Hello,

We deliver medicine from a city hospital to hill clinics that have no runway. We need a small electric fixed-wing delivery drone that takes off and lands vertically. We would buy 30 a year and can pay about €6,000 each, with tooling included.

Each flight carries 350 g of medicine in an insulated container with at least 1 litre of usable room. Clinic staff must load it and lift it out by hand, without tools. The drone should cover 15 km at about 20 m/s, then land vertically with its load still aboard. It flies in dry weather down to −20 °C and must survive a laden touchdown at 1 m/s.

Ready to fly, with everything that turns counted, it may be at most 1.85 m wide, 1.25 m long and 0.5 m high. Our vans have rack bays of 1.25 × 0.65 × 0.5 m. The drone must come apart with hand tools so that every piece fits such a bay. With its battery and without cargo it should weigh no more than 3.1 kg.

It has to run on the battery packs we already own: 22.2 V, 4.5 Ah, 140 × 45 × 48 mm, 650 g, each with a 70 A slow-blow fuse. Hovering without cargo should take no more than 490 W. Staff must be able to disconnect the battery by hand before anyone works near the propellers.

Please tell us plainly if any of this can't be met.

Regards,
Head of medical logistics

---

**What has to be lifted**

The target of 3.1 kg plus 350 g of medicine makes 3.45 kg. The price soon spoils that sum. Carbon laminate skins would be lightest, but every skin needs its own mould and hours of hand lay-up, which I can't fit into €6,000 at 30 a year. I choose vacuum-formed ABS for the two large body skins and sintered PA12 for wings and tail. With those I estimate 3.57 kg, plus 0.31 kg of cables. I therefore size everything for 4.2 kg laden, or 41.4 N.

My axes are X along the span, Y aft from the leading edge of the wing root, and Z up from the plane where the body skins meet.

**Four rotors to lift, one to push**

Two tilting rotors would save motors. For the same disc area each needs a propeller of 381 × √2 = 539 mm, a tilt joint in the load path, and some extra means of pitch control in hover. Four fixed rotors need no joint, and their speeds alone control the hover. A separate pusher then works at its own best speed.

The lift propellers are 15 × 5 inch. They stand 544 mm apart across and 520 mm fore and aft, so the discs clear each other by 139 mm or more. Their combined area is 0.456 m². Ideal laden hover power is 41.4 × √(41.4 / (2 × 1.225 × 0.456)) = 252 W, or 63 W a rotor. At a propeller efficiency of 0.65 that is 97 W on the shaft. At about 3,800 rpm it takes 0.24 N m, against 0.28 N m rated. The 0.43 N m peak gives about 18 N a rotor, or 1.7 times the laden weight.

In cruise I assume a lift-to-drag ratio of 8, because the stopped rotors and the wheels drag. That gives 5.2 N, or 104 W at 20 m/s. With a propeller efficiency of 0.7 the pusher needs 148 W, which is 0.14 N m at 10,000 rpm against 0.2 N m rated.

**A body that carries lift**

The container and the battery need a body nearly 200 mm deep. A plain pod on a slender wing of this span leaves about 0.28 m² of wing and a lift coefficient of 0.60 at 20 m/s. Blending the body into the wing gives about 0.41 m² and a coefficient of 0.41, which leaves more margin while the rotors hand over. The span comes to 1.67 m.

The foam box lies at Y −30. Its 350 g moves the balance point from about Y 95 to (3.875 × 95 − 0.35 × 30) / 4.225 = 85. The middle of the rotors is at Y 80 and the estimated neutral point at Y 124. That balances the hover and leaves cruise at least 29 mm, or 8 % of the mean chord; as both points are estimates, they have to be confirmed before the first transition. A tapered foot locates the box in the floor, and two posts under the hatch stand 0.5 mm above its lid. Magnets hold the hatch in front and a sliding bolt holds it behind. The bolt's knob stands in a finger dish and also serves to lift the hatch.

**Skeleton, wings and arms**

The formed skins are only about 0.7 mm thick, so 1.5 mm laser-cut plywood carries the loads. Frames, webs and keels slot together and locate each other, which saves an assembly jig. Windows take out weight and let cables through.

For the van bay the aircraft has to part at the wings. Two carbon tubes, 16 and 10 mm, run through the body. Onto each side slides a short carrier with both rotor arms, and then the wing panel. Two screws hold each carrier and one locks each panel. At 3 g the root sees about 29 N × 0.26 m = 7.5 N m. The 16 mm tube alone takes that at 57 MPa (section modulus 131 mm³), where carbon tube bears several hundred. The plastic shrinks over the tubes in the cold: 746 mm × 0.00008 × 40 K = 2.4 mm. The front tube has 5 mm of end room.

Each arm is a sintered pod and sleeve over a 16 mm carbon tube. Peak thrust gives 18 N × 0.175 m = 3.2 N m, or 24 MPa. The motor hangs from a milled 6061 disc. Each wing is three prints, with carbon strips let into its skins across the first joint.

**Tail and control surfaces**

A 20 mm carbon boom carries the tail. The tailplane sits on top of the fin, above the 229 mm pusher disc. Full air pressure at 20 m/s is 245 Pa. On an aileron it gives 245 × 0.0103 m² × 0.02 m = 0.05 N m, and on the elevator 0.07 N m. The servos are rated at 0.3 N m. Their linkage is one to one at the tail and raises torque by half at the ailerons.

**Touching down**

A touchdown at 1 m/s brings 2.1 J. If the tyres squash by 6 mm, the peak is 2 × 2.1 / 0.006 = 700 N, or 350 N a wheel. This bends the axle to 307 MPa at the fork. One wheel alone would take up to 350 × √2 = 495 N, which makes 434 MPa in the axle and (23 + 10) N m / 167 mm³ = 200 MPa in the leg's shank. 6061 yields near 275 MPa and 7075 near 500 MPa, so axles and struts are 7075; legs and forks are 6061. The gear leans back 8° going up. This leaves about 18 mm between the front propeller's tip and the leg, where an upright leg would have 4.5 mm. The tail wheel stands on 3 mm spring wire.

**Power and cables**

The motors at their ratings draw 4 × 12 + 15 = 63 A, and at their peaks 97 A. The pack has a 70 A slow-blow fuse and the main plug takes 140 A for short times. That plug stands free under the cargo hatch, so pulling it disconnects the battery. Motor leads run through ribs, carriers and hollow arms, and tail leads through the boom. Plugs at the wing roots let the wings come off. The five speed controllers lie on the belly with their fins out in the air.

A short in one motor's branch could set its lead on fire before the pack's 70 A fuse blows. Each branch therefore has a blade fuse on the power board: 20 A for a lift motor, which peaks at 18 A, and 25 A for the pusher, which peaks at 25 A. Such a fuse carries its full rating for hours and blows within 5 s at double. The branch's lead and XT60 plug carry 30 A continuously, so the fuse goes first; the smaller XT30 is good for only 15 A. Fuse, holder and larger plug add about 7 g a branch, or 35 g in all.

**Building and servicing it**

The plywood is slotted and bonded first, with the power board in it. Then come seam strips, root ribs, avionics, boom and tail. The lower skin goes on with its controllers, and the upper skin closes the body. Pusher, tailplane, gear, carriers and wings are then screwed or slid on. Propellers come after the direction checks. The avionics have a screwed hatch of their own.

**Against the brief**

- Flying size: met, at 1.67 m wide, 1.12 m long over the front propeller discs and 0.43 m high.
- Van bay: met. Without wings, carriers and tubes the body is 1.10 × 0.58 × 0.43 m. A carrier with its arms and propellers is 0.90 m long, and the wings are shorter.
- Payload: 350 g is carried in the sums for thrust, cruise and landing; hover thrust is to be tested. The container's room is met, with 150 × 114 × 73 mm less its corners, or 1.23 litres. Its foam is 6 to 9 mm thick; whether that insulates enough at −20 °C I can work out once you tell me the medicine's permitted temperatures.
- Loading by hand: met as far as tools go, but staff may reach in only once the motors are disarmed and the battery is cut off. To cut it off clear of the propellers takes the contactor described below, which is still missing.
- Battery disconnection: missed. The plug is pulled by hand, but it lies between the front propellers and the arming button between the rear ones, so the motors must be disarmed by radio before anyone reaches for either. The battery lead needs a contactor that opens when staff pull a key at a wing tip, clear of every disc, but not when a wing plug works loose in flight; its rating and weight have to be worked out.
- Customer's battery: met; the shelf's stops stand 141 mm apart for its 140 mm, and each pack gets one half of the main plug on its leads. The 97 A peak lasts seconds, and the pack's fuse carries 105 A for 90 s.
- Mass of 3.1 kg: missed. I estimate 3.9 kg with cables and motor fuses, before paint, epoxy and the contactor. The cheaper skins cost part of the excess, and the cables 0.31 kg. Would you accept a little over 3.9 kg, or should I price carbon skins, which win back only part of it and don't fit into the €6,000?
- Hover on 490 W: to be tested. Without cargo I expect 222 W ideal / (0.65 × 0.75) = 455 W, with 0.75 for motors and controllers, and 4 W for the electronics. Paint, epoxy, contactor and fuses may add 3.875 × ((486 / 455)^(2/3) − 1) = 0.17 kg before it reaches 490 W; the fuses with their plugs take 0.035 kg of that, and the other masses are still to be added up.
- 15 km at 20 m/s: to be tested. Cruise at 148 / 0.75 = 197 W for 750 s takes 41 Wh and two minutes of hover 17 Wh, out of 100 Wh.
- −20 °C: the tubes have their room; the battery's capacity in the cold is to be tested, against the 59 Wh of a flight, 1 Wh of it for the electronics. So are the bonds of plastic to plywood and carbon, which have no such room.
- Touchdown at 1 m/s: to be tested by dropping a laden airframe, also on one wheel. If the tyres squash by less than 6 mm on both wheels, or 8.5 mm on one, it needs softer ones.
- €6,000: not costed. Formed skins, sintering and laser-cut plywood serve it, since none needs a costly mould, but pieces, tooling and assembly must be priced before release.

Some weak spots remain. The main gear has no spring but its tyres. Sideways drift works on a long lever: 50 N at the ground puts 180 MPa into the strut's upper pin, where the landing itself already brings about 150 MPa, or 210 MPa on one wheel. Together that is 390 MPa at most, below yield, but the notch at the pin's root under repeated landings has yet to be calculated, and a thicker pin drawn if it fails. In the axle, the same drift on one wheel adds up to 118 MPa to the 434 MPa. That is above yield, so the axle must grow from 5 to 6 mm, which brings it to about 320 MPa.

I have yet to put the thicker axles and the contactor with its key into the model that follows, and I won't release it for building without them.

design.py (build123d, millimetres) builds the pieces and their assembly, and ends with product, the parts list, where each made piece names the folder of its shop programs. Its other words: bodies: what moves as one, the first standing still; joins: how the copies of a body hold; joints: a tree, each at 0 in the pose drawn; loops: pins that close a linkage; cables: drawn only; order: each copy with the way it comes from, and how far; show: about six seconds of the product at work; yearly: how many are made in a year; spec: the ratings, loads, sizes and flows of such a product; drives: what moves each axis; tools: tool points with their payload; balances: it walks, flies, swims or balances. Part 1 of 4:

FILE: design.py
"""Manta Ray VTOL delivery drone: blended body, four lift rotors under two arm carriers, pusher and T-tail."""

import math
from functools import cache

from build123d import *


# The airframe's origin lies in its parting plane, on the centre line, level with the wing's leading edge.
DATUM = 190  # parting plane above the floor
GLUE = 0.15  # bond line
SEAM = 0.3  # gap at the wing seams
SKIN = 0.8  # wall of the sintered wing and tail
EDGE = 0.5  # half the thickness of their trailing edges
CROWN = 1.5 * math.sqrt(3)  # makes an airfoil's crest its stated height
LEAN = 0.07  # draft at the leading edge
FAR = 900  # beyond everything

# Blended body and arm carriers: x, leading edge, trailing edge, height above and depth below the parting plane
BODY_ROWS = [(0, -290, 470, 128, 65), (30, -280, 448, 124, 64), (60, -253, 398, 111, 60), (90, -212, 343, 91, 53), (120, -164, 296, 67, 43), (150, -117, 259, 49, 34),
             (180, -75, 232, 37, 28), (210, -41, 214, 29, 24), (241, -17, 204, 22, 19), (272, -5, 200, 17, 15), (302, 0, 198, 15, 13)]
ROOT_X, PANEL_X = 241, 302  # the seams
SHEET, SHELL, FLANGE = 0.8, 0.7, 5  # sheet as bought and as formed; bonding land at the trailing edge
SHELL_END = 390  # the tail takes over
HATCH_X, HATCH_NOSE, HATCH_CORNER, HATCH_REAR, HATCH_R = 93, -232, -182, 44, 8
BAY_X, BAY_FRONT, BAY_REAR, BAY_R = 55, 162, 280, 12  # avionics hatch
HATCH_GAP, LEDGE, LAP, COAMING, LIP = 0.6, 6, 7, 1.4, 6
MAGNET_AT, MAGNET_Z, MAGNET_D, MAGNET_H, MAGNET_BOSS = (22, -213), 82, 10, 3, 13
LATCH_Y, LATCH_Z, LATCH_TRAVEL, LATCH_CASE, BOLT_D, KNOB = 13, 115.5, 7, (16, 26, 7), 3, (9, 10)
DISH_D, DISH_WALL = 44, 1.2  # finger dish round the latch's knob, by which the hatch is lifted
GUIDE_PLAY, GUIDE_LEAD, GUIDE_DEPTH, GUIDE_T, GUIDE_X = 0.3, 7, 18, 1.6, 45  # wedges that lead the hatch into its coaming
POST_AT, POST_D, HATCH_RIBS = (68, -30), 9, (-130, -30)  # the hatch holds the box down on two posts
BAY_SCREWS = [(s * 45, y) for s in (-1, 1) for y in (174, 268)]
VENTS, VENT_SIZE = [(s * x, y) for s in (-1, 1) for x, y in ((56, -130), (45, 240))], (12, 36)  # air for battery and board, through the belly
CAMERA_Y, CAMERA_D, CAMERA_Z, CAMERA_L = -160, 20, -72, 22
PITOT_Y, PITOT_Z, PITOT_D, PITOT_L, STATIC_HOLES = -350, 7, 4, 80, (14, 0.8)

# Skeleton
PLY, SLOT = 1.5, 1.7
WEB_X, WEB_FRONT, WEB_REAR = 105, -181, 295
NOSE_Y, MAIN_Y, REAR_Y, BOOM_FRAME_Y = -108, 56, 144, 289  # middles of the frames
SHELF_Z, FLOOR_Z, DECK_Z = -17, -27, -11  # tops of the battery shelf, the cargo floor and the avionics deck
KEEL_X, KEEL_FRONT, KEEL_TOP, KEEL_TAB = 40, -268, 14, (-190, -40)  # two keels carry the shelf on the belly; y of the tab in the shelf, z of that in the nose frame
NOSE_TOP, NOSE_TABS, SHELF_TAB, FLOOR_TAB_X = 50, (-8, 40), (65, -140), 16  # the shelf's tabs: x in the nose frame, y in the webs
KNEE_Y, KNEE_X, KNEE_H, KNEE_TAB = -1.5, 89, 16, 8  # they prop the cargo coaming on the side webs
FLOOR_TABS, DECK_TABS, TAB = (-60, 25), (165, 200), 16
STIFFENER_X, STIFFENER, STIFFENER_TABS, STIFFENER_TAB = 27.5, (11, 5), (-51, -10, 35), 8  # two brace the nose frame under the main plug: depth in the middle and at the ends; z and length of the tabs
JOINER_Z, SLIDE = 2, 0.3
JOINERS = [(70, -1, 16, 375), (135, JOINER_Z, 10, 365)]  # y, z, diameter, reach of the sockets from the centre line
COLD_ROOM = 2  # beyond the ends of joiners and hinge rods: the plastics shrink in the cold, carbon doesn't
JOINER_LENGTHS = [2 * (reach - COLD_ROOM) for *_, reach in JOINERS]
# Windows (along, up, wide, high) and round holes (along, up, diameter), for weight and cables
NOSE_WINDOWS = [(64, 15, 66, 58), (0, -45, 46, 24), (64, -38, 38, 16)]
MAIN_WINDOWS, MAIN_HOLES = [(0, 74, 124, 60), (0, -36, 112, 30), (0, 12, 72, 48), (70, 12, 52, 48), (138, 6, 46, 46)], [(184, 3, 26), (84, 58, 30), (78, -31, 24)]
REAR_WINDOWS, REAR_HOLES = [(0, 45, 128, 88), (0, -30, 120, 26), (135, 4, 40, 38)], [(84, 16, 28), (82, 48, 24), (178, 2, 24), (82, -24, 18), (205, 1, 16)]
WEB_WINDOWS = [(-140, 14, 46, 48), (-54, 22, 90, 80), (24, 18, 46, 72), (104, 12, 38, 72), (178, 15.5, 52, 39), (232, 8, 40, 26)]
BOOM_GAP = 26
DECK_WINDOWS, DECK_HOLES = [(-77, 183, 36, 60), (79, 179, 34, 52), (0, 189, 24, 42), (0, 264, BOOM_GAP, 84)], [(-44, 242, 48), (58, 230, 22), (33, 262, 22)]
BOOM_WINDOW, BOOM_HOLE, BOOM_TAB_X, BOOM_EAR = (0, 38, 68, 36), (60, 10, 30), 28, (2, 6)
SHELF_WINDOWS, KEEL_WINDOWS = [(0, -143, 66, 54), (0, -202, 66, 26), (81, -132, 32, 32), (72, -167, 40, 18)], [(-142, -38, 46, 22), (-190, -33, 32, 14)]
FLOOR_WINDOWS, WINDOW_R, DECK_TAPER = [(91, -25, 12, 120), (49, 44, 56, 11)], 10, (50, 215)
STRIP_LAP, STRIP_FLANGE, STRIP_TAB = 8, (6, 0.9), (-21.5, 4)  # seam strip: land on each shell; depth and thickness of its flange; y and size of its tab in the root rib
RIB_X, RIB_WALL, RIB_TAB = 227, 1.6, 12
CARRIER_SCREWS, ROOT_HOLES, CARRIER_HOLES = (22, 160), [(6, 18)], ([(6, 16), (43, 28)], [(88, 12), (119, 14)])  # holes: y and diameter, in the inner and the outer wall
PLUG_Y, WING_PLUG, AILERON_PLUG = 103, (34, 10), (12, 6)
LOCK_X, LOCK_Y, LOCK_SEAT, TONGUE = 310, 40, -6, (12, 7, 14)
TAIL_BOOM_D, TAIL_BOOM_START, TAIL_BOOM_END, SOCKET_D = 20, 255, 600, 22.2
STAY_X, STAY, STAY_TABS, STAY_WINDOWS = 34, (30, 12), (12, 6), [(312, 0, 30, 14), (348, 0, 28, 8)]  # two stays key the tail cone to the boom frame: heights in front and behind

# Wing panel and tip: x, rise, cant, leading edge, trailing edge, height, depth.
# The sweep puts the neutral point at y = 124: 8 % of the 375 mm mean chord behind the balance point when empty, 10 % when laden
TIP_ROWS = [(672, -10, 0, 208, 350, 10.5, 8), (713, -11, 1, 230, 366, 10, 7.5), (753, -11.5, 7, 250, 379, 9, 7), (786, -6, 22, 269, 388, 7.5, 6), (810, 7, 42, 287, 394, 6, 4.5),
            (825, 24, 60, 308, 397, 4.5, 3.5), (832, 40, 72, 340, 396, 3, 2.5), (833, 51, 78, 388, 395, 0.8, 0.8)]
TIP_X, PANEL_JOINT = TIP_ROWS[0][0], 485  # each panel is three prints, bonded and filled
PANEL_RIBS, RIB_HOLES, POWDER_HOLES, SPAR, SPIGOT = (376.5, 575), ((0.09, 8), (0.47, 13), (0.33, 13)), ((0.1, 7), (0.85, 5)), (0.19, SKIN), 12  # holes and spar: share of the chord, size
CAP_X, CAP = 320, (375, 6, 1)

# Control surfaces and their servos
AILERON_YS, AILERON_START, AILERON_SPAN, AILERON_HORN = (150, 312), 116, 270, 14  # hinge line at root and tip; lengths along it
NOSE_R, BEVEL, HINGE_GAP, PIN_D, PIN_L = 2.5, 27, 0.7, 2, 16
PIN_BORE, JOINER_BORE = 2.05, 3.1  # running bores, drilled to size after sintering
KEEPER, PLIER_ROOM = (3, -3.1), 9  # a screw and washer beside the hinge rod keep it in: depth and offset of their seat
ROD_LENGTH, HORN_R, SHORT_ARM, HORN_T, BALL_OUT = 50, 15, 10, 3, 5
SERVO_CASE = (3.5, 33.5, -22, 8, -5, 5)  # 30 x 10 x 30 wing servo, from its arm
SERVO_LUGS, LUG_T, SERVO_SEAT = [(12, -25.5), (12, 11.5)], 1.6, 5.4
COVER_BOX, COVER_T, COVER_SCREWS = (-12, 42, -31, 17), 0.8, [(-9, -26), (-9, 13), (38, -7)]
COVER_SLOT = (-1.5, 11.5, 19)  # middle, width, length
COVER_GAP, BAY_RISE = 0.2, 2  # inside wing and fin, a collar round the cover joins the bay's walls to the skin
PILOT, PILOT_DEPTH = 1.7, 7.5  # for 2.2 mm tapping screws

# Lift rotors
ARM_X, ARM_Z, ARM_D, ARM_LENGTH, ARM_TUBE, ARM_SOCKET = 272, -20, 25, 175, 16, 48
ARM_KEY = (8.8, 11.2, 4, 4)  # two keys set each motor upright: from and to the radius, width, length
FRONT_Y, REAR_ROTOR_Y = -180, 340
POD_Z, POD_WALL = -40.5, 1
POD_ROWS = [(0, 25.5, 25.5), (6, 25, 29), (13, 23, 39), (20, 19.5, 50), (27, 14, 48), (32, 8, 33), (35.5, 1.5, 8)]  # height, radius, reach along the arm
SADDLE = (27, 76, -4)  # radius, half length, height of its axis
DISC_D, DISC_T = 51, 3
DISC_BORE, DISC_WINDOW, DISC_POCKET = 10, (17, 11, 22), (33, 1)  # window: radius, width, length
MOTOR_PLUG, MOTOR_PLUG_L, MOTOR_PLUG_Y, ARM_STOP = (13, 6), 9, 4, 13  # in the pod, where the arm tube ends
LUG_X, LUG_SIZE, LUG_HOLE_Z = 22, (5, 8, 8), 4.5
MOTOR_CIRCLE, MOTOR_D, MOTOR_H, SHAFT_D = 25, 48, 21.5, 4  # four M3 on a 25 mm circle
LIFT_PROP, PROP_HUB, PROP_SCREWS, PROP_PLATE = (381, 127), (22, 6), 12, (20, 2)  # 15 x 5 inch; two M3 screws 12 mm apart
BLADE_ROWS = [(0.04, 0.09), (0.12, 0.11), (0.22, 0.16), (0.34, 0.18), (0.5, 0.165), (0.68, 0.13), (0.85, 0.09), (0.96, 0.055), (1, 0.02)]  # radius and chord, as shares of the tip's radius

# Tail. Cone: y, half width, height, depth, roundness
CONE_ROWS = [(410, 54, 27.5, 16.5, 0.2), (435, 41, 22.5, 16, 0.5), (470, 28, 19, 16, 0.8), (510, 20, 17.5, 16.5, 1), (555, 17, 17, 17, 1), (600, 18, 18, 18, 1), (650, 22, 22, 22, 1), (705, 25, 25, 25, 1)]
CONE_SHAPES = (0.05, 0.62, 0.06, 3.1), (0.52, 0.675, 1.05, 1.31)  # Bezier poles of the body's lens and of a circle
CONE_END, CONE_WALL, CONE_JOINT, CONE_PEG = CONE_ROWS[-1][0], 0.85, 528, (3, 13.2)  # cone and fin meet on the boom, clocked by a peg
CONE_HOLES = [(-22, 7, 18), (22, 7, 18), (0, 21, 14)]  # x, z and diameter, in its front wall
FIN_ROWS = [(5, 540, 700, 10.5), (219.5, 600, 708, 10.5)]  # z, leading edge, trailing edge, half thickness
STAB_Z, FIN_TOP, HEAD_X, BULLET = 219.5, 193.5, 31, (23, 44, 632)
STAB_ROWS = [(0, 585, 722, 6.5), (60, 587, 722, 6.5), (120, 595, 722, 6.2), (185, 609, 720, 5.4), (235, 628, 714, 4.2), (262, 646, 705, 2.8), (275, 666, 693, 1.2)]
STAB_SPARS, STAB_SPAR = (606, 669), (4, 200)
HEAD_SCREWS, HEAD_SEAT, FIN_CABLE_Y, HEAD_PEGS, HEAD_PEG_D = (627, 646), 5, 636.5, (604, 658), 4
PEG_PLAY, PEG_SLOT, PEG_H = 0.4, 1, 3  # the rear peg stands in a slot
ELEVATOR_Y, ELEVATOR_X, ELEVATOR_SPAN, ELEVATOR_UP, ELEVATOR_HORN, ELEVATOR_JOINER = 680, 11, 172, 22, 15, (3, 62)
JOINER_FLAT = (1, 18)  # from the axis, and length; it keys each half
RUDDER_Y, RUDDER_Z, RUDDER_SPAN, RUDDER_HORN = 668, 34, 158.8, 90
PUSHER_PLATE, PUSHER_SCREW_R, PUSHER_CIRCLE, PUSHER_D, PUSHER_H = (50, 2), 20.5, 19, 34, 27  # four M3 on a 19 mm circle
PUSHER_WINDOW = (10.5, 8)  # radius and diameter, in line with the notches in the motor's base
GROMMET = (6.8, 9.2, 0.8)  # bore, and diameter and thickness of its flange
PUSHER_PROP, PUSHER_HUB, PUSHER_ANGLE = (229, 152), (15, 9), 30  # 9 x 6 inch

# Landing gear, from the axle up the strut
GEAR_X, GEAR_Y, RAKE, GEAR_T = 271, 20, 8, 10
WHEEL_D, WHEEL_W, AXLE_D, AXLE_L, AXLE_PLAY = 55, 20, 5, 20.5, 0.08
AXLE_FIT, AXLE_HEAD, AXLE_SINK, AXLE_THREAD, AXLE_HOLE = 0.03, 6, 6.4, 7, 8.5  # play in the fork, head and its countersink, depths of the M3 and its core hole
FORK_OUTLINE = [(-9, -6), (-4, -6), (-4, 31), (8, 31), (8, 42), (5, 54), (-5, 54), (-9, 42)]
LEG_OUTLINE = [(-5, 92), (5, 92), (5, 108), (-36, 150), (-36, 182), (-37, 183), (-45, 183), (-46, 182), (-46, 145), (-5, 98)]  # its shank stands in the root rib
FORK_FACE, FORK_TOP, KNEE, SEAT = FORK_OUTLINE[1][0], FORK_OUTLINE[5][1], LEG_OUTLINE[0][1], LEG_OUTLINE[5][1]
FORK_T = FORK_FACE - FORK_OUTLINE[0][0]
(SHANK_OUT, SHANK_FOOT), (SHANK_IN, HEEL) = LEG_OUTLINE[3], LEG_OUTLINE[8]
LEG_SLOT, GEAR_FILLET = ((-9, 113), (-29, 136), 4), 3.5
SHANK_SCREWS, SHANK_WALL, SHANK_PLAY, FRAME_LAP = (161, 174), 4, 0.1, 22
STRUT_D, STRUT_PIN, STRUT_PLAY, STRUT_IN, STRUT_ROOT, STRUT_SCREW = 10, 7, 0.03, 13, 0.5, 9.5
STRUT_FLAT, FORK_SCREW_X = (1.5, 3), 2.2  # two set screws side by side bear on a flat and set the wheel straight
TAIL_WHEEL, TAIL_WIRE, TAIL_BEND = (30, 10), 3, 6
LEG_RINGS, LEG_RING_T = [(604, 37, 21), (633.5, 41, 28)], 1.5  # two ring frames in the nacelle carry the tail leg's keel: y, outside and bore
TAIL_AXLE = (0, 664, TAIL_WHEEL[0] / 2 - DATUM)
TAIL_LEG_PATH = [(0, 608, -12), (0, 608, -27), (0, 640, -27), (0, 659, -138), (17, 661, -155), (17, *TAIL_AXLE[1:]), (-12, *TAIL_AXLE[1:])]

# Load and electrics
WING_PLUG_L, AILERON_PLUG_L = 11, 8
BOX_SIZE, BOX_Y, BOX_WALL, BOX_R, BOX_STEP, BOX_LEAD, BOX_FLOOR = (164, 128, 80), -30, 7, 22, 5, 4.5, 4
LID_T, LID_PLUG, LID_PLAY, HANDLE = 3, 3, 0.2, (90, 26)
BATTERY, BATTERY_Y, STRAP_X, STRAP, BATTERY_STOP = (140, 45, 48), -202, 22, (16, 1.2), (-195, 22, 12)  # stop: y, length, height
BOARD, BOARD_Y, BOARD_HOLES, BOARD_CORNER, STANDOFF = (124, 40, 1.6), -131, (116, 32), 3, 10
# On the power board, from its middle: the leads from the main socket, the five controllers' plugs, and the plug of the lead to the autopilot
BATTERY_LEADS, MOTOR_PLUGS, AVIONICS_PLUG = (0, 12), [(31, 11), (-31, 11), (39.5, 11), (-39.5, 11), (48, 11)], (-41, -15)
FUSE_HOLDER, FUSE, FUSE_XS, FUSE_Y = (7, 16, 10), (3.6, 10.9, 17), (-18, -9, 0, 9, 18), BOARD_Y - 10  # one for each motor, the pusher's last
MAIN_PLUG, MAIN_PLUG_L, MAIN_PLUG_Z, POLE_PITCH, LEAD_HOLE = (30, 16), 26, 60, 14, 4.4  # AS150U, on 10 AWG leads
HOLDER_WALL, HOLDER_SCREW = 1.3, (22, 42)
CONTROLLER, CONTROLLER_XS, CONTROLLER_Y = (46, 22, 8), (54, -54, 27, -27, 0), -25
FINS, FIN_COUNT, FIN_PITCH, FIN_SLOT = (36, 0.8, 8), 5, 3.2, (17, 42, 5.5)  # the controllers' heat sinks stand out through the belly
PAD = 2

# Fasteners
M3_CLEAR, M3_COARSE, M25_CLEAR, INSERT_D, INSERT_L, LONG_INSERT, INSERT_HOLE = 3.4, 3.6, 2.9, 4, 4, 5.7, 7.5


# ---------------------------------------------------------------- shapes that the pieces share

def block(x0, x1, y0, y1, z0, z1):
    return Solid.make_box(abs(x1 - x0), abs(y1 - y0), abs(z1 - z0), Plane((min(x0, x1), min(y0, y1), min(z0, z1))))


def rod(d, a, b):
    return Solid.make_cylinder(d / 2, (Vector(b) - Vector(a)).length, Plane(a, z_dir=Vector(b) - Vector(a)))


def lead_in(d, mouth, inward):
    """The chamfered mouth of a bore."""
    return Solid.make_cone(d / 2 + 0.6, d / 2 - 0.1, 0.7, Plane(mouth, z_dir=inward))


def slab(x0, x1):
    return block(x0, x1, -FAR, FAR, -FAR, FAR)


def steps(a, b, count):
    return [a + (b - a) * k / count for k in range(count + 1)]


def solve(f, a, b):
    """Where f, which is negative at a and positive at b, is zero."""
    for _ in range(36):
        a, b = ((a + b) / 2, b) if f((a + b) / 2) < 0 else (a, (a + b) / 2)
    return (a + b) / 2


def faired(rows, symmetric=False):
    """A cubic spline through rows, as a function of their first column."""
    rows = [(-r[0], *r[1:]) for r in rows[:0:-1]] * symmetric + list(rows)
    s, bend = [r[0] for r in rows], [[0.0] * len(r) for r in rows]
    for _ in range(40):
        for k in range(1, len(rows) - 1):
            p, q = s[k] - s[k - 1], s[k + 1] - s[k]
            bend[k] = [(6 * ((c - b) / q - (b - a) / p) - p * u - q * v) / (2 * (p + q)) for a, b, c, u, v in zip(*rows[k - 1:k + 2], bend[k - 1], bend[k + 1])]

    def row(x):
        k = min(max(sum(v <= x for v in s) - 1, 0), len(s) - 2)
        h = s[k + 1] - s[k]
        t = (x - s[k]) / h
        return [a + (b - a) * t - h * h * t * (1 - t) * ((2 - t) * u + (1 + t) * v) / 6 for a, b, u, v in zip(rows[k], rows[k + 1], bend[k], bend[k + 1])][1:]
    return row


body_row, stab_row, fin_row = faired(BODY_ROWS, True), faired(STAB_ROWS, True), faired(FIN_ROWS)
panel_row = faired([(PANEL_X, 0, *BODY_ROWS[-1][1:]), (TIP_X, TIP_ROWS[0][1], *TIP_ROWS[0][3:])])
tip_row = faired([(30 * k, *r) for k, r in enumerate(TIP_ROWS)])


def across(x, z=0.0, cant=0.0):
    return Plane((x, 0, z), x_dir=(0, 1, 0), z_dir=(math.cos(math.radians(cant)), 0, math.sin(math.radians(cant))))


# Each lifting surface gives, at a station: leading edge, trailing edge, height, depth, half thickness of the edge, and the section's plane.
@cache
def body(x):
    front, rear, up, down = body_row(x)
    return front, rear - FLANGE, up, down, SHELL, across(x)


@cache
def carrier(x):
    return *body_row(x), EDGE, across(x)


@cache
def panel(x):
    return *panel_row(x)[1:], EDGE, across(x, panel_row(x)[0])


@cache
def wing_tip(s):
    return *tip_row(s)[3:], EDGE, across(*tip_row(s)[:3])


@cache
def stabiliser(x):
    return *stab_row(x), stab_row(x)[2], EDGE, across(x, STAB_Z)


@cache
def fin(z):
    return *fin_row(z), fin_row(z)[2], EDGE, Plane((0, 0, z), x_dir=(0, 1, 0))


def airfoil(surface, s, side, t, inset=0.0):
    """The point t (0 at the leading edge, 1 at the trailing edge) of the upper (1) or lower (-1) skin, inset square to it: y and distance from the chord."""
    def point(s, t):
        front, rear, up, down, edge, _ = surface(s)
        high = CROWN * (up if side > 0 else down)
        return complex(front + (rear - front) * t * t + LEAN * high * t * (1 - t) ** 2, high * t * (1 - t * t) + edge * t * t)
    p = point(s, t)
    if inset:
        along, out = point(s, t + 1e-5) - p, point(s + 0.5, t) - point(s - 0.5, t)
        inward = -1j * along / abs(along)
        p += inward * inset * math.hypot(1, (out * inward.conjugate()).real)
    return p.real, p.imag


def half_section(surface, s, side, inset=0.0, least=0.0):
    """One skin of a section, from front to rear, as far as it stays the least distance from the chord."""
    high = lambda t: airfoil(surface, s, side, t, inset)[1] - least
    a, b = (solve(high, 0, 0.57), solve(high, 1.02, 0.57)) if inset > 0 else (0, 1)
    points = [airfoil(surface, s, side, t, inset) for t in steps(a, b, 12)]
    if inset > 0:
        points[0], points[-1] = (points[0][0], least), (points[-1][0], least)
    elif inset < 0:
        points[0] = (points[0][0], 0)
    return Edge.make_spline([Vector(y, side * z) for y, z in points], parameters=list(range(13)))


def closed(*edges):
    """A wire along the edges, each a curve or a point, with straight lines where they don't meet."""
    ends = [(e @ 0, e @ 1) if isinstance(e, Edge) else (Vector(e), Vector(e)) for e in edges]
    out = []
    for e, (_, b), (c, _) in zip(edges, ends, ends[1:] + ends[:1]):
        out += [e] * isinstance(e, Edge) + ([Edge.make_line(b, c)] if (b - c).length > 1e-5 else [])
    return Wire(out)


def profile(surface, s, inset):
    least = 0.3 * (inset > 0)
    return surface(s)[5] * closed(half_section(surface, s, 1, inset, least), half_section(surface, s, -1, inset, least).reversed())


@cache
def lofted(surface, a, b, count, inset=0.0):
    """A lifting surface between two stations; with an inset, the room inside it."""
    return Solid.make_loft([profile(surface, s, inset) for s in steps(a, b, count)])


def on_chord(x, share):
    """A point in the wing panel, at this share of its chord."""
    z, front, rear = panel_row(x)[:3]
    return Vector(x, front + (rear - front) * share, z)


@cache
def dome(side, inset, reach):
    """All that lies between the parting plane and the body's upper or lower skin, inset."""
    wires = []
    for x in steps(-reach, reach, 2 * round(reach / 15)):
        skin = half_section(body, x, side, inset)
        wires.append(across(x) * closed(skin, *[((skin @ 1).X, 0)] * (inset <= 0)))
    return Solid.make_loft(wires)


def height(x, y, side, inset):
    """How far the body's skin, inset, is from the parting plane."""
    return airfoil(body, x, side, solve(lambda t: airfoil(body, x, side, t, inset)[0] - y, 0, 1.1), inset)[1]


def spindle(radius, half, at):
    """A streamlined fairing along Y, below its axis."""
    outline = Wire([Edge.make_ellipse(radius, half, start_angle=-90, end_angle=90), Edge.make_line((0, half, 0), (0, -half, 0))])
    return Pos(at) * Solid.revolve(Face(outline), 180, Axis.Y)


def arcs(points):
    """A chain of arcs through an odd number of points."""
    return [Edge.make_three_point_arc(*points[k:k + 3]) for k in range(0, len(points) - 2, 2)]


def mirrored(shape):
    with BuildPart() as part:
        add(shape)
        mirror(about=Plane.YZ, mode=Mode.REPLACE)
    return part.part


# Where the mechanisms lie in the airframe. A hinge's plane has X along the hinge, Y aft and Z toward the horn, or away from it.
GEAR = Pos(GEAR_X, GEAR_Y, WHEEL_D / 2 - DATUM) * Rot(-RAKE, 0, 0)
STRIP = Rot(0, 0, -10)  # the seam strip is drawn as it stands in the printer
SWEEP = (on_chord(TIP_X, 0) - on_chord(PANEL_X, 0)).normalized()  # along the leading edge
HINGE_ROOT, HINGE_TIP = (Vector(x, y, panel_row(x)[0] + 0.8) for x, y in zip((PANEL_X, TIP_X), AILERON_YS))
SPAN = (HINGE_TIP - HINGE_ROOT).normalized()
AILERON = Plane(HINGE_ROOT + SPAN * AILERON_START, x_dir=SPAN, z_dir=SPAN.cross(Vector(0, 1, 0))).location
ROD_MOUTH = AILERON * Pos(-AILERON_START, 0, 0)
HINGE_ROD = AILERON_START + AILERON_SPAN + 7 - KEEPER[0]  # goes in from the wing's root
ELEVATOR = Pos(ELEVATOR_X, ELEVATOR_Y, STAB_Z)
RUDDER = Plane((0, RUDDER_Y, RUDDER_Z), x_dir=(0, 0, -1), z_dir=(1, 0, 0)).location * Pos(-RUDDER_SPAN, 0, 0)


def rod_ahead(x, z, shorter=0):
    return Pos(x, -math.sqrt(ROD_LENGTH ** 2 - (z + shorter) ** 2), z)


# A servo's place has its origin in the arm, X toward the case and Z out of the skin; the case reaches forward (1) or aft (-1) along its Y.
AILERON_SERVO = AILERON * rod_ahead(AILERON_HORN, -5.3, HORN_R - SHORT_ARM) * Rot(0, 180, 0)
ELEVATOR_SERVO = ELEVATOR * rod_ahead(-ELEVATOR_X - ELEVATOR_HORN, 0.6)
RUDDER_SERVO = RUDDER * rod_ahead(RUDDER_Z + RUDDER_SPAN - RUDDER_HORN, 4.4)


# ---------------------------------------------------------------- body

def cargo_opening(grow=0.0):
    with BuildSketch(mode=Mode.PRIVATE) as sketch:
        with BuildLine():
            ThreePointArc((-HATCH_X, HATCH_CORNER), (0, HATCH_NOSE), (HATCH_X, HATCH_CORNER))
            Polyline((HATCH_X, HATCH_CORNER), (HATCH_X, HATCH_REAR), (-HATCH_X, HATCH_REAR), (-HATCH_X, HATCH_CORNER))
        make_face()
        fillet(sketch.vertices(), HATCH_R)
        if grow:
            offset(amount=grow)
    return sketch.face()


def avionics_opening(grow=0.0):
    with BuildSketch(mode=Mode.PRIVATE) as sketch:
        with Locations((0, (BAY_FRONT + BAY_REAR) / 2)):
            RectangleRounded(2 * (BAY_X + grow), BAY_REAR - BAY_FRONT + 2 * grow, BAY_R + grow)
    return sketch.face()


def prism(face, z0=1.0, z1=200.0):
    return Solid.extrude(Pos(0, 0, z0) * face, (0, 0, z1 - z0))


def shell(side):
    """A formed skin with its bonding land."""
    wires = []
    for x in steps(-ROOT_X, ROOT_X, 48):
        rear = body(x)[1] + FLANGE
        wires.append(across(x) * closed(half_section(body, x, side), (rear, side * SHELL), (rear, 0), half_section(body, x, side, SHELL).reversed()))
    return Solid.make_loft(wires).cut(block(-FAR, FAR, SHELL_END, FAR, -FAR, FAR))


def pitot_bore():
    return rod(PITOT_D + 0.2, (0, PITOT_Y, PITOT_Z), (0, PITOT_Y + PITOT_L, PITOT_Z))


def make_upper_shell():
    with BuildPart() as part:
        add(shell(1))
        for opening in (cargo_opening(), avionics_opening()):
            extrude(opening, amount=200, dir=(0, 0, 1), mode=Mode.SUBTRACT)
        add(pitot_bore(), mode=Mode.SUBTRACT)
    return part.part


def belly_openings():
    """Camera hole, vents, slots for the heat sinks and notches for the legs."""
    foot = (GEAR * Pos(SHANK_IN, 0, HEEL)).position
    with BuildSketch(mode=Mode.PRIVATE) as sketch:
        with Locations((0, CAMERA_Y)):
            Circle(CAMERA_D / 2 + 1)
        with Locations(*VENTS):
            SlotOverall(VENT_SIZE[1], VENT_SIZE[0], rotation=90)
        with Locations(*[(x, CONTROLLER_Y) for x in CONTROLLER_XS]):
            RectangleRounded(*FIN_SLOT)
        with Locations(*[(s * (foot.X + 29), foot.Y) for s in (-1, 1)]):
            SlotOverall(64, GEAR_T + 4)
    return sketch.sketch


def make_lower_shell():
    with BuildPart() as part:
        add(shell(-1))
        extrude(belly_openings(), amount=200, dir=(0, 0, -1), mode=Mode.SUBTRACT)
    return part.part


def under(inset):
    return dome(1, inset, 120)


def stiffeners(*blanks):
    """Lips and ribs that hang from the upper skin."""
    return [blank.cut(under(LIP)) for blank in blanks]


def make_cargo_coaming():
    """The ledge under the cargo hatch, with a lug for each magnet and an eye for the bolt."""
    x, y = MAGNET_AT
    lugs = [block(s * x - MAGNET_BOSS / 2, s * x + MAGNET_BOSS / 2, y - 20, y + MAGNET_BOSS / 2, MAGNET_Z - 5, 200) for s in (-1, 1)]
    eye = Vector(0, HATCH_REAR - LEDGE, LATCH_Z - LATCH_CASE[2] / 2)
    keeper = block(-7, 7, eye.Y - 1, eye.Y + 4, eye.Z - 4.5, 200)
    with BuildPart() as part:
        add(prism(cargo_opening(LAP)))
        add(under(SHELL + GLUE), mode=Mode.INTERSECT)
        add(under(SHELL + GLUE + COAMING).cut(*lugs, keeper, *stiffeners(prism(cargo_opening(COAMING - LEDGE)))), mode=Mode.SUBTRACT)
        add(prism(cargo_opening(-LEDGE), MAGNET_Z), mode=Mode.SUBTRACT)
        add(prism(cargo_opening(-LEDGE), 0, MAGNET_Z).cut(*lugs), mode=Mode.SUBTRACT)
        with Locations(*[(s * x, y, MAGNET_Z) for s in (-1, 1)]):
            Cylinder(MAGNET_D / 2 + 0.1, 2 * MAGNET_H, mode=Mode.SUBTRACT)
        add([rod(BOLT_D + 0.5, eye, eye + (0, 5, 0)), lead_in(BOLT_D + 0.5, eye, (0, 1, 0))], mode=Mode.SUBTRACT)
    return part.part


def hatch_guide(x, y, inward):
    """A wedge under the hatch, just inside the coaming's edge at x, y."""
    z = height(abs(x), y, 1, 0)
    outline = [(GUIDE_PLAY, z + 20), (GUIDE_PLAY, z - LIP), (GUIDE_LEAD, z - GUIDE_DEPTH), (GUIDE_LEAD + 2, z - GUIDE_DEPTH), (GUIDE_LEAD + 12, z + 20)]
    plane = Plane((x, y, 0), x_dir=inward, z_dir=Vector(inward).cross(Vector(0, 0, 1)))
    return Solid.extrude(plane.offset(-GUIDE_T / 2) * Face(Wire.make_polygon(outline)), plane.z_dir * GUIDE_T)


def make_cargo_hatch():
    x, y = MAGNET_AT
    bosses = [rod(MAGNET_BOSS, (s * x, y, MAGNET_Z + 0.2), (s * x, y, 200)) for s in (-1, 1)]
    bosses += [rod(POST_D, (s * POST_AT[0], POST_AT[1], FLOOR_Z + BOX_SIZE[2] + LID_T + 0.5), (s * POST_AT[0], POST_AT[1], 200)) for s in (-1, 1)]
    bosses += [rod(DISH_D + 2 * DISH_WALL, (0, LATCH_Y, LATCH_Z), (0, LATCH_Y, 200)), hatch_guide(0, HATCH_NOSE + LEDGE, (0, 1, 0))]
    for s in (-1, 1):
        bosses += [hatch_guide(s * GUIDE_X, HATCH_REAR - LEDGE, (0, -1, 0)), *[hatch_guide(s * (HATCH_X - LEDGE), rib, (-s, 0, 0)) for rib in HATCH_RIBS]]
    bosses += stiffeners(block(-0.5, 0.5, HATCH_NOSE + 10, LATCH_Y - 15, 1, 200), *[block(LEDGE + 2 - HATCH_X, HATCH_X - LEDGE - 2, y - 0.5, y + 0.5, 1, 200) for y in HATCH_RIBS])
    with BuildPart() as part:
        add(prism(cargo_opening(-HATCH_GAP)))
        add(under(0), mode=Mode.INTERSECT)
        add(under(SKIN).cut(*bosses), mode=Mode.SUBTRACT)
        with Locations(*[(s * x, y, MAGNET_Z + 0.2) for s in (-1, 1)]):
            Cylinder(MAGNET_D / 2 + 0.1, 2 * MAGNET_H, mode=Mode.SUBTRACT)
        with Locations(*[(s * POST_AT[0], POST_AT[1]) for s in (-1, 1)]):
            Cylinder(POST_D / 2 - 1, 2 * round(height(*POST_AT, 1, 8)), mode=Mode.SUBTRACT)
        add(rod(DISH_D, (0, LATCH_Y, LATCH_Z + DISH_WALL), (0, LATCH_Y, 200)), mode=Mode.SUBTRACT)
        with BuildSketch(Plane.XY.offset(LATCH_Z)):
            with Locations((0, LATCH_Y)):
                SlotCenterToCenter(LATCH_TRAVEL, KNOB[0] + 0.4, rotation=90)
        extrude(amount=10, mode=Mode.SUBTRACT)
    return part.part


def bay_seat(x, y):
    """Height at which the avionics hatch's boss stands on its lug."""
    return round(height(abs(x), y, 1, 0)) - 9


ARMING_AT = (0, 250, round(height(0, 250, 1, 0)) - 5)


def make_avionics_coaming():
    lugs = [block(x - math.copysign(4, x), math.copysign(BAY_X - 1, x), y - 4, y + 4, bay_seat(x, y) - 9, 200) for x, y in BAY_SCREWS]
    with BuildPart() as part:
        add(prism(avionics_opening(LAP)))
        add(under(SHELL + GLUE), mode=Mode.INTERSECT)
        add(under(SHELL + GLUE + COAMING).cut(*lugs, *stiffeners(prism(avionics_opening(COAMING - LEDGE + 1)))), mode=Mode.SUBTRACT)
        add(prism(avionics_opening(-LEDGE + 1), 0).cut(*[block(x - 9, x + 9, y - 5, y + 5, 0, bay_seat(x, y)) & lug for (x, y), lug in zip(BAY_SCREWS, lugs)]), mode=Mode.SUBTRACT)
        with Locations(*[(x, y, bay_seat(x, y)) for x, y in BAY_SCREWS]):
            Cylinder(PILOT / 2, 2 * PILOT_DEPTH, mode=Mode.SUBTRACT)
    return part.part


def make_avionics_hatch():
    bosses = [rod(7.4, (x, y, bay_seat(x, y)), (x, y, 200)) for x, y in BAY_SCREWS] + [rod(17, Vector(ARMING_AT) - (0, 0, 1.6), (*ARMING_AT[:2], 200))]
    with BuildPart() as part:
        add(prism(avionics_opening(-HATCH_GAP)))
        add(under(0), mode=Mode.INTERSECT)
        add(under(SKIN).cut(*bosses), mode=Mode.SUBTRACT)
        for (x, y, z), wide, hole in [((x, y, bay_seat(x, y) + 1.6), 5, 2.5) for x, y in BAY_SCREWS] + [(ARMING_AT, 15, 7.2)]:
            add([rod(wide, (x, y, z), (x, y, 200)), rod(hole, (x, y, 0), (x, y, z))], mode=Mode.SUBTRACT)
    return part.part


def make_camera_fairing():
    with BuildPart() as part:
        with BuildSketch(Plane.XZ):
            with BuildLine():
                Polyline((14, 5), (13, 0), (7, 0), (7, 1.5), (CAMERA_D / 2 + 0.1, 1.5), (CAMERA_D / 2 + 0.1, 22), (11.3, 22), (11.3, 6), (13.5, 6.1), (18.6, 10), (22.5, 15), (22.5, 22), (24, 22), (24, 15))
                RadiusArc((24, 15), (14, 5), 24)
            make_face()
        revolve(axis=Axis.Z)
        add(Pos(0, -CAMERA_Y, -CAMERA_Z) * dome(-1, -0.1, 45), mode=Mode.SUBTRACT)
    return part.part



FIT = SHELL + 0.2  # from the outer skin to the edges of the skeleton
INSIDE = WEB_X - PLY / 2  # inner face of the side webs
SHELF_FRONT, STOP_X = BATTERY_Y - BATTERY[1] / 2, (BATTERY[0] + PLY) / 2 + 0.5
HOLDER_Z = MAIN_PLUG_Z - MAIN_PLUG_L - HOLDER_WALL


def frame_edge(y, xs, side):
    return [(x, side * min(height(abs(x), y + d, side, FIT) for d in (-PLY / 2, PLY / 2))) for x in xs]


def frame_face(y, reach, count):
    xs = steps(-reach, reach, count)
    return Face(closed(*arcs(frame_edge(y, xs, 1)), *arcs(frame_edge(y, xs[::-1], -1))))


def openings(windows, mirror_too=True):
    """Rounded windows in a plywood piece."""
    with BuildSketch(mode=Mode.PRIVATE) as sketch:
        for u, v, wide, high in windows:
            with Locations(*sorted({(u, v), (-u if mirror_too else u, v)})):
                RectangleRounded(wide, high, min(wide, high) / 3)
    return sketch.sketch


def cross_frame(y, windows, holes):
    """A frame from rib to rib. It drops over the side webs, and its tabs go into the root ribs."""
    with BuildPart() as part:
        with BuildSketch():
            add(frame_face(y, RIB_X - 0.2, 36))
            with Locations(*[(s * (RIB_X + ROOT_X - 2) / 2, JOINER_Z) for s in (-1, 1)]):
                Rectangle(ROOT_X - RIB_X + 1, RIB_TAB)
            with Locations(*[(s * WEB_X, 0) for s in (-1, 1)]):
                Rectangle(SLOT, 100, align=(Align.CENTER, Align.MAX), mode=Mode.SUBTRACT)
            add(openings(windows), mode=Mode.SUBTRACT)
            for x, z, d in holes:
                with Locations(*{(x, z), (-x, z)}):
                    Circle(d / 2, mode=Mode.SUBTRACT)
        extrude(amount=PLY / 2, both=True)
    return part.part


def make_main_frame():
    return cross_frame(MAIN_Y, MAIN_WINDOWS, MAIN_HOLES)


def make_rear_frame():
    return cross_frame(REAR_Y, REAR_WINDOWS, REAR_HOLES)


def make_boom_frame():
    with BuildPart() as part:
        with BuildSketch():
            add(frame_face(BOOM_FRAME_Y, INSIDE - 0.1, 16))
            with Locations(*[(s * (WEB_X - 0.5), BOOM_EAR[0]) for s in (-1, 1)]):
                Rectangle(PLY + 1, BOOM_EAR[1])
            Circle(SOCKET_D / 2 + 0.05, mode=Mode.SUBTRACT)
            with GridLocations(2 * STAY_X, 0, 2, 1):
                Rectangle(SLOT, STAY_TABS[0] + 0.1, mode=Mode.SUBTRACT)
            with Locations(BOOM_WINDOW[:2]):
                RectangleRounded(*BOOM_WINDOW[2:], WINDOW_R, mode=Mode.SUBTRACT)
            with Locations(*[(s * BOOM_HOLE[0], BOOM_HOLE[1]) for s in (-1, 1)]):
                Circle(BOOM_HOLE[2] / 2, mode=Mode.SUBTRACT)
            with Locations(*[(s * BOOM_TAB_X, DECK_Z - PLY / 2) for s in (-1, 1)]):
                Rectangle(TAB + 0.2, SLOT, mode=Mode.SUBTRACT)
        extrude(amount=PLY / 2, both=True)
    return part.part


def make_boom_socket():
    """Takes the tail boom against a shoulder. Its foot stands in the deck's notch, its mouth in the boom frame."""
    along = lambda d, a, b: rod(d, (0, a, 0), (0, b, 0))
    front, collar, mouth = TAIL_BOOM_START - 1.5, BOOM_FRAME_Y - SLOT / 2, BOOM_FRAME_Y + 3
    with BuildPart() as part:
        add([along(SOCKET_D, front, mouth), along(BOOM_GAP - 0.4, collar - 1.2, collar)])
        add([block(-BOOM_GAP / 2 - 5, BOOM_GAP / 2 + 5, front, front + 2, DECK_Z, DECK_Z + 7), block(0.1 - BOOM_GAP / 2, BOOM_GAP / 2 - 0.1, front, front + 2, DECK_Z - PLY, DECK_Z)])
        add([along(TAIL_BOOM_D + 0.1, TAIL_BOOM_START, mouth), along(TAIL_BOOM_D - 2, front, mouth), lead_in(TAIL_BOOM_D - 0.3, (0, mouth, 0), (0, -1, 0))], mode=Mode.SUBTRACT)
    return part.part


def make_tail_stay():
    front, rear, (root, tip) = BOOM_FRAME_Y + SLOT / 2, SHELL_END + 0.05, (v / 2 for v in STAY_TABS)
    half = [(front - SLOT, root), (front, root), (front, STAY[0] / 2), (rear, STAY[1] / 2), (rear, tip), (rear + 2, tip), (rear + 4, tip - 1)]
    with BuildPart() as part:
        with BuildSketch():
            Polygon(*[(y, -z) for y, z in half], *half[::-1], align=None)
            add(openings(STAY_WINDOWS, False), mode=Mode.SUBTRACT)
        extrude(amount=PLY / 2, both=True)
    return part.part


def knee_top(x, y):
    return min(height(x, y + d, 1, SHELL + GLUE + COAMING + 0.02) for d in (-PLY / 2, PLY / 2))


def knee_tab(y):
    return round(knee_top(WEB_X, y) - KNEE_H / 2 - 2)


def make_rear_knee():
    y, inside = KNEE_Y, INSIDE - 0.1
    with BuildPart() as part:
        with BuildSketch():
            top = [(x, knee_top(x, y)) for x in steps(inside, KNEE_X, 2)]
            add(Face(closed(*arcs(top), (KNEE_X, top[-1][1] - 5), (inside - 4, top[0][1] - KNEE_H), (inside, top[0][1] - KNEE_H))))
            with Locations((WEB_X - 0.5, knee_tab(y))):
                Rectangle(PLY + 1, KNEE_TAB)
        extrude(amount=PLY / 2, both=True)
    return part.part


def make_nose_frame():
    """Stands between the side webs, from the belly to the cargo coaming. The main plug's holder sits in its notch."""
    inside = INSIDE - 0.1
    horn = lambda xs: arcs([(x, knee_top(abs(x), NOSE_Y)) for x in xs])
    with BuildPart() as part:
        with BuildSketch():
            add(Face(closed(*arcs(frame_edge(NOSE_Y, steps(-inside, inside, 16), -1)), *horn(steps(inside, KNEE_X, 2)), (KNEE_X, NOSE_TOP), (-KNEE_X, NOSE_TOP), *horn(steps(-KNEE_X, -inside, 2)))))
            with Locations(*[(s * (WEB_X - 0.5), z) for s in (-1, 1) for z in NOSE_TABS]):
                Rectangle(PLY + 1, TAB)
            with Locations(*[(s * x, z - PLY / 2) for s in (-1, 1) for x, z in ((SHELF_TAB[0], SHELF_Z), (FLOOR_TAB_X, FLOOR_Z))]):
                Rectangle(TAB + 0.2, SLOT, mode=Mode.SUBTRACT)
            with Locations(*[(s * KEEL_X, KEEL_TAB[1]) for s in (-1, 1)]):
                Rectangle(SLOT, TAB + 0.2, mode=Mode.SUBTRACT)
            with Locations(*[(s * STIFFENER_X, z) for s in (-1, 1) for z in STIFFENER_TABS]):
                Rectangle(SLOT, STIFFENER_TAB + 0.2, mode=Mode.SUBTRACT)
            for wide, z in ((MAIN_PLUG[0] + 2 * HOLDER_WALL + 0.4, HOLDER_Z), (MAIN_PLUG[0] - 6, SHELF_Z + STANDOFF)):
                with Locations((0, z)):
                    Rectangle(wide, 100, align=(Align.CENTER, Align.MIN), mode=Mode.SUBTRACT)
            with Locations(*[(s * HOLDER_SCREW[0], HOLDER_SCREW[1]) for s in (-1, 1)]):
                Circle(1.2, mode=Mode.SUBTRACT)
            add(openings(NOSE_WINDOWS), mode=Mode.SUBTRACT)
        extrude(amount=PLY / 2, both=True)
    return part.part


def make_frame_stiffener():
    """Tabbed on edge to the back of the nose frame, through a slit in the cargo floor. Its slope leads the box past it."""
    front, (deep, end) = NOSE_Y + SLOT / 2, STIFFENER
    foot = STIFFENER_TABS[0] - STIFFENER_TAB / 2 - PLY
    with BuildPart() as part:
        with BuildSketch():
            Polygon((front, foot), (front + end, foot), (front + deep, FLOOR_Z - PLY), (front + deep, SHELF_Z), (front + end, NOSE_TOP), (front, NOSE_TOP), align=None)
            with Locations(*[(front, z) for z in STIFFENER_TABS]):
                Rectangle(PLY + SLOT, STIFFENER_TAB)
            chamfer(vertices().group_by(Axis.X)[0], 0.5)
        extrude(amount=PLY / 2, both=True)
    return part.part


def make_plug_holder():
    """Holds the main socket upright in the plane of the nose frame, so that the plug stands free above the box."""
    (wide, deep), (x, z) = MAIN_PLUG, HOLDER_SCREW
    with BuildPart() as part:
        with BuildSketch(Plane.XY.offset(HOLDER_Z)):
            RectangleRounded(wide + 2 * HOLDER_WALL + 0.2, deep + 2 * HOLDER_WALL + 0.2, 1)
        extrude(amount=NOSE_TOP - HOLDER_Z)
        add(block(-x - 3, x + 3, -PLY / 2 - 6, -PLY / 2, z - 4, z + 4))
        with BuildSketch(Plane.XY.offset(NOSE_TOP)):
            Rectangle(wide + 0.2, deep + 0.2)
        extrude(amount=HOLDER_Z + HOLDER_WALL - NOSE_TOP, mode=Mode.SUBTRACT)
        chamfer(part.faces().sort_by(Axis.Z)[-1].inner_wires()[0].edges(), 0.4)
        with BuildSketch():
            RectangleRounded(wide - 5, deep - 4, 2)
        extrude(amount=NOSE_TOP, mode=Mode.SUBTRACT)
        add([rod(PILOT, (s * x, 0, z), (s * x, -deep, z)) for s in (-1, 1)], mode=Mode.SUBTRACT)
    return part.part


def long_edge(x, ys, side):
    """The upper or lower edge of a plate that stands lengthwise at x."""
    return arcs([(y, side * min(height(x + d, y, side, FIT) for d in (-PLY / 2, PLY / 2))) for y in ys])


def strip_notch(x):
    """Where the nose of such a plate takes the seam strip's flange."""
    rear, half = strip_front(x + PLY / 2, 0, STRIP_FLANGE[0]) + 0.1, STRIP_FLANGE[1] / 2 + 0.1
    return Face(Wire.make_polygon([(rear - 30, -half), (rear, -half), (rear, half), (rear - 30, half)]))


def make_side_web():
    ys = steps(WEB_FRONT, WEB_FRONT + 20, 4)[:-1] + steps(WEB_FRONT + 20, WEB_FRONT + 100, 8)[:-1] + steps(WEB_FRONT + 100, WEB_REAR, 12)
    with BuildPart() as part:
        with BuildSketch():
            add(Face(closed(*long_edge(WEB_X, ys, 1), *long_edge(WEB_X, ys[::-1], -1))))
            add(strip_notch(WEB_X), mode=Mode.SUBTRACT)
            with Locations((MAIN_Y, 0), (REAR_Y, 0)):
                Rectangle(SLOT, 100, align=(Align.CENTER, Align.MIN), mode=Mode.SUBTRACT)
            with Locations((SHELF_TAB[1], SHELF_Z - PLY / 2), *[(y, FLOOR_Z - PLY / 2) for y in FLOOR_TABS], *[(y, DECK_Z - PLY / 2) for y in DECK_TABS]):
                Rectangle(TAB + 0.2, SLOT, mode=Mode.SUBTRACT)
            for y, z, high in [(KNEE_Y, knee_tab(KNEE_Y), KNEE_TAB), (BOOM_FRAME_Y, *BOOM_EAR), *[(NOSE_Y, z, TAB) for z in NOSE_TABS]]:
                with Locations((y, z)):
                    Rectangle(SLOT, high + 0.2, mode=Mode.SUBTRACT)
            for y, z, wide, high in WEB_WINDOWS:
                with Locations((y, z)):
                    RectangleRounded(wide, high, WINDOW_R, mode=Mode.SUBTRACT)
            for y, z, d, _ in JOINERS:
                with Locations((y, z)):
                    Circle((d + SLIDE) / 2, mode=Mode.SUBTRACT)
        extrude(amount=PLY / 2, both=True)
    return part.part


def waterline(xs, depth, side=-1):
    """The front edge of a level plate, at this distance from the parting plane."""
    return [(x, airfoil(body, abs(x), side, solve(lambda t: airfoil(body, abs(x), side, t, FIT)[1] - depth, 0, 0.57), FIT)[0]) for x in xs]


def make_keel():
    """Bonded to the belly under the battery shelf. Its horn stops the battery in front and carries the seam strip."""
    rear, top, stop = NOSE_Y - SLOT / 2, SHELF_Z - PLY - 0.1, SHELF_FRONT - 0.2
    ys = steps(KEEL_FRONT, KEEL_FRONT + 24, 4)[:-1] + steps(KEEL_FRONT + 24, rear, 8)
    with BuildPart() as part:
        with BuildSketch():
            add(Face(closed(*long_edge(KEEL_X, ys, -1), (rear, top), (stop, top), (stop, KEEL_TOP), (KEEL_FRONT, KEEL_TOP))))
            with Locations((KEEL_TAB[0], SHELF_Z - PLY)):
                Rectangle(TAB, 2 * PLY)
            with Locations((NOSE_Y - 0.5, KEEL_TAB[1])):
                Rectangle(PLY + 1, TAB)
            add(strip_notch(KEEL_X), mode=Mode.SUBTRACT)
            add(openings(KEEL_WINDOWS, False), mode=Mode.SUBTRACT)
        extrude(amount=PLY / 2, both=True)
    return part.part

def make_battery_shelf():
    """Carries battery and power board. Its curved edges are bonded to the belly; the straps go round its front edge."""
    inside, rear, depth = INSIDE - 0.1, NOSE_Y - SLOT / 2, PLY - SHELF_Z
    corner = solve(lambda x: waterline([x], depth)[0][1] - SHELF_FRONT, 0, inside)
    with BuildPart() as part:
        with BuildSketch():
            add(Face(closed(*arcs(waterline(steps(-inside, -corner, 4), depth)), *arcs(waterline(steps(corner, inside, 4), depth)), (inside, rear), (-inside, rear))))
            for s in (-1, 1):
                with Locations((s * (WEB_X - 0.5), SHELF_TAB[1])):
                    Rectangle(PLY + 1, TAB)
                with Locations((s * SHELF_TAB[0], NOSE_Y - 0.5)):
                    Rectangle(TAB, PLY + 1)
                with Locations((s * KEEL_X, KEEL_TAB[0]), (s * STOP_X, BATTERY_STOP[0])):
                    Rectangle(SLOT, TAB + 0.2, mode=Mode.SUBTRACT)
                with Locations((s * STRAP_X, SHELF_FRONT + BATTERY[1] + 1.5)):
                    Rectangle(STRAP[0] + 2, 3, mode=Mode.SUBTRACT)
            with Locations((0, BOARD_Y)):
                with GridLocations(*BOARD_HOLES, 2, 2):
                    Circle(M3_CLEAR / 2, mode=Mode.SUBTRACT)
            add(openings(SHELF_WINDOWS), mode=Mode.SUBTRACT)
        extrude(amount=-PLY)
    return part.part


def make_battery_stop():
    """One stands in the shelf at each end of the battery."""
    _, long, high = BATTERY_STOP
    with BuildPart() as part:
        with BuildSketch():
            Trapezoid(long, high, 70, align=(Align.CENTER, Align.MIN))
            Rectangle(TAB, PLY, align=(Align.CENTER, Align.MAX))
        extrude(amount=PLY / 2, both=True)
    return part.part


def make_cargo_floor():
    """The box's tapered foot drops into the large window, its strap into the two notches."""
    front, rear = NOSE_Y + SLOT / 2, MAIN_Y - SLOT / 2
    with BuildPart() as part:
        with BuildSketch():
            with Locations((0, (front + rear) / 2)):
                Rectangle(2 * INSIDE - 0.2, rear - front)
            with Locations(*[(s * (WEB_X - 0.5), y) for s in (-1, 1) for y in FLOOR_TABS]):
                Rectangle(PLY + 1, TAB)
            with Locations(*[(s * FLOOR_TAB_X, NOSE_Y + 0.5) for s in (-1, 1)]):
                Rectangle(TAB, PLY + 1)
            with Locations(*[(s * STIFFENER_X, front) for s in (-1, 1)]):
                Rectangle(SLOT, 2 * STIFFENER[0] + 0.4, mode=Mode.SUBTRACT)
            with Locations((0, BOX_Y)):
                RectangleRounded(BOX_SIZE[0] - 2 * BOX_WALL + 0.6, BOX_SIZE[1] - 2 * BOX_WALL + 0.6, BOX_R - BOX_WALL, mode=Mode.SUBTRACT)
                RectangleRounded(STRAP[0] + 2 * BOX_LEAD + 1, BOX_SIZE[1] + 2 * BOX_LEAD, 2, mode=Mode.SUBTRACT)
            add(openings(FLOOR_WINDOWS), mode=Mode.SUBTRACT)
        extrude(amount=-PLY)
    return part.part


def make_avionics_deck():
    front, rear, (narrow, knee) = REAR_Y + SLOT / 2, BOOM_FRAME_Y - SLOT / 2, DECK_TAPER
    with BuildPart() as part:
        with BuildSketch():
            Polygon((0.1 - INSIDE, front), (INSIDE - 0.1, front), (INSIDE - 0.1, knee), (narrow, rear), (-narrow, rear), (0.1 - INSIDE, knee), align=None)
            with Locations(*[(s * (WEB_X - 0.5), y) for s in (-1, 1) for y in DECK_TABS]):
                Rectangle(PLY + 1, TAB)
            with Locations(*[(s * BOOM_TAB_X, BOOM_FRAME_Y - 0.5) for s in (-1, 1)]):
                Rectangle(TAB, PLY + 1)
            for x, y, wide, long in DECK_WINDOWS:
                with Locations((x, y)):
                    RectangleRounded(wide, long, WINDOW_R, mode=Mode.SUBTRACT)
            for x, y, d in DECK_HOLES:
                with Locations((x, y)):
                    Circle(d / 2, mode=Mode.SUBTRACT)
        extrude(amount=-PLY)
    return part.part


def strip_front(x, z, behind=0.0):
    """The y of the seam strip's outer face, or of a face this far behind it."""
    front = lambda x, z: max(waterline([x], abs(z), side)[0][1] for side in (1, -1) if side * z >= 0)
    if not behind:
        return front(x, z)
    return front(x, z) + behind * math.hypot(1, front(x + 0.5, z) - front(x - 0.5, z), front(x, z + 0.5) - front(x, z - 0.5))


@cache
def make_right_seam_strip():
    """A band inside the leading edge, on which both shells lap. Its flange lies in notches of keel, side web and root rib; the two halves meet round the pitot tube."""
    (deep, thick), (tab_y, tab), wires = STRIP_FLANGE, STRIP_TAB, []
    for x in steps(0.1, RIB_X - 0.2, 24):
        face = lambda a, b, behind=0.0: Edge.make_spline([Vector(strip_front(x, z, behind), z) for z in steps(a, b, 2)], parameters=[0, 1, 2])
        rear = strip_front(x, 0, deep)
        wires.append(across(x) * closed(face(-STRIP_LAP, 0), face(0, STRIP_LAP), face(STRIP_LAP, thick / 2, SKIN), (rear, thick / 2), (rear, -thick / 2), face(-thick / 2, -STRIP_LAP, SKIN)))
    top = PITOT_Z + PITOT_D / 2 + 1.2
    with BuildPart() as part:
        add(STRIP.inverse() * Solid.make_loft(wires))
        add(STRIP.inverse() * block(RIB_X - tab, RIB_X + tab, tab_y, tab_y + tab, -thick, thick))
        add(STRIP.inverse() * block(0.1, PITOT_D / 2 + 1.2, strip_front(PITOT_D, top), PITOT_Y + PITOT_L - 5, -thick, top))
        add(STRIP.inverse() * pitot_bore(), mode=Mode.SUBTRACT)
    return part.part


def make_left_seam_strip():
    return mirrored(make_right_seam_strip())


def sleeves(x0, x1, wall):
    return [rod(d + SLIDE + 2 * wall, (x0, y, z), (x1, y, z)) for y, z, d, _ in JOINERS]


def joiner_mouths(x, way):
    return [lead_in(d + SLIDE, (x, y, z), (way, 0, 0)) for y, z, d, _ in JOINERS]


def rib_holes(holes, x):
    return [rod(d, (x - 2, y, 1), (x + 2, y, 1)) for y, d in holes]


def plug_pocket(x0, x1, size, wall):
    wide, high = (v / 2 + wall for v in size)
    return block(x0, x1, PLUG_Y - wide, PLUG_Y + wide, JOINER_Z - high, JOINER_Z + high)


def shank_socket():
    """The room for a leg's shank, with a flared mouth, and the holes for its screws."""
    ring = lambda z, grow: Wire.make_polygon([(x, s * (GEAR_T / 2 + grow), z) for x, s in ((SHANK_IN - grow, -1), (0, -1), (0, 1), (SHANK_IN - grow, 1))])
    half, seat = GEAR_T / 2 + SHANK_PLAY, SHANK_OUT + SHANK_WALL
    cuts = [block(SHANK_IN - SHANK_PLAY, SHANK_OUT, -half, half, HEEL, SEAT), Solid.make_loft([ring(HEEL - 12, 2), ring(HEEL + 1, SHANK_PLAY), ring(SHANK_FOOT + 2, SHANK_PLAY)], True)]
    for z in SHANK_SCREWS:
        cuts += [rod(M3_CLEAR, (SHANK_OUT, 0, z), (seat, 0, z)), rod(6.2, (seat, 0, z), (0, 0, z))]
    return [GEAR * cut for cut in cuts]


@cache
def make_right_root_rib():
    """Closes the body. It carries the joiners, the wing socket, the carrier's screws and the leg, whose socket is bonded to both skins and the main frame."""
    face, frame, (tab_y, tab) = ROOT_X + SEAM, MAIN_Y - SLOT / 2, STRIP_TAB
    leg_block = (GEAR * block(SHANK_IN - SHANK_WALL, ROOT_X - 1 - GEAR_X, -GEAR_T / 2 - SHANK_WALL, 30, HEEL - 20, SEAT + 20)) & block(0, FAR, 0, frame, -FAR, FAR)
    leg_block = leg_block.fuse(block(RIB_X - FRAME_LAP, RIB_X, frame - 1.2, frame, -35, 35))
    solid = [*sleeves(RIB_X - 1, face, 1.2), plug_pocket(RIB_X + 3, face, WING_PLUG, 1.3), leg_block, slab(face - RIB_WALL, FAR), block(0, FAR, -FAR, tab_y + tab + 1.2, -2.2, 2.2)]
    solid += [rod(8.4, (face - 10, y, JOINER_Z), (face, y, JOINER_Z)) for y in CARRIER_SCREWS]
    with BuildPart() as part:
        add(lofted(body, 200, 250, 5, SHELL + GLUE))
        add(slab(RIB_X, face).fuse(leg_block), mode=Mode.INTERSECT)
        add(lofted(body, 220, 245, 4, SHELL + GLUE + 1).cut(*solid), mode=Mode.SUBTRACT)
        add([*sleeves(RIB_X - 2, FAR, 0), plug_pocket(RIB_X, FAR, WING_PLUG, 0.1)], mode=Mode.SUBTRACT)
        add(joiner_mouths(face, -1), mode=Mode.SUBTRACT)
        add([block(RIB_X - 2, FAR, y - SLOT / 2, y + SLOT / 2, JOINER_Z - RIB_TAB / 2 - 0.1, JOINER_Z + RIB_TAB / 2 + 0.1) for y in (MAIN_Y, REAR_Y)], mode=Mode.SUBTRACT)
        add([rod(INSERT_D, (face, y, JOINER_Z), (face - INSERT_HOLE - 1, y, JOINER_Z)) for y in CARRIER_SCREWS], mode=Mode.SUBTRACT)
        add(shank_socket(), mode=Mode.SUBTRACT)
        add(block(RIB_X - 1, RIB_X + tab + 0.3, tab_y - 0.2, tab_y + tab + 0.2, -STRIP_FLANGE[1] - 0.1, STRIP_FLANGE[1] + 0.1), mode=Mode.SUBTRACT)
        add(rib_holes(ROOT_HOLES, face), mode=Mode.SUBTRACT)
    return part.part


def make_left_root_rib():
    return mirrored(make_right_root_rib())


# ---------------------------------------------------------------- arm carriers and arms

ARM_MID = (FRONT_Y + REAR_ROTOR_Y) / 2
SADDLE_ENDS = (FRONT_Y + ARM_LENGTH, REAR_ROTOR_Y - ARM_LENGTH)


def along_arm(d, y0, y1):
    return rod(d, (ARM_X, y0, ARM_Z), (ARM_X, y1, ARM_Z))
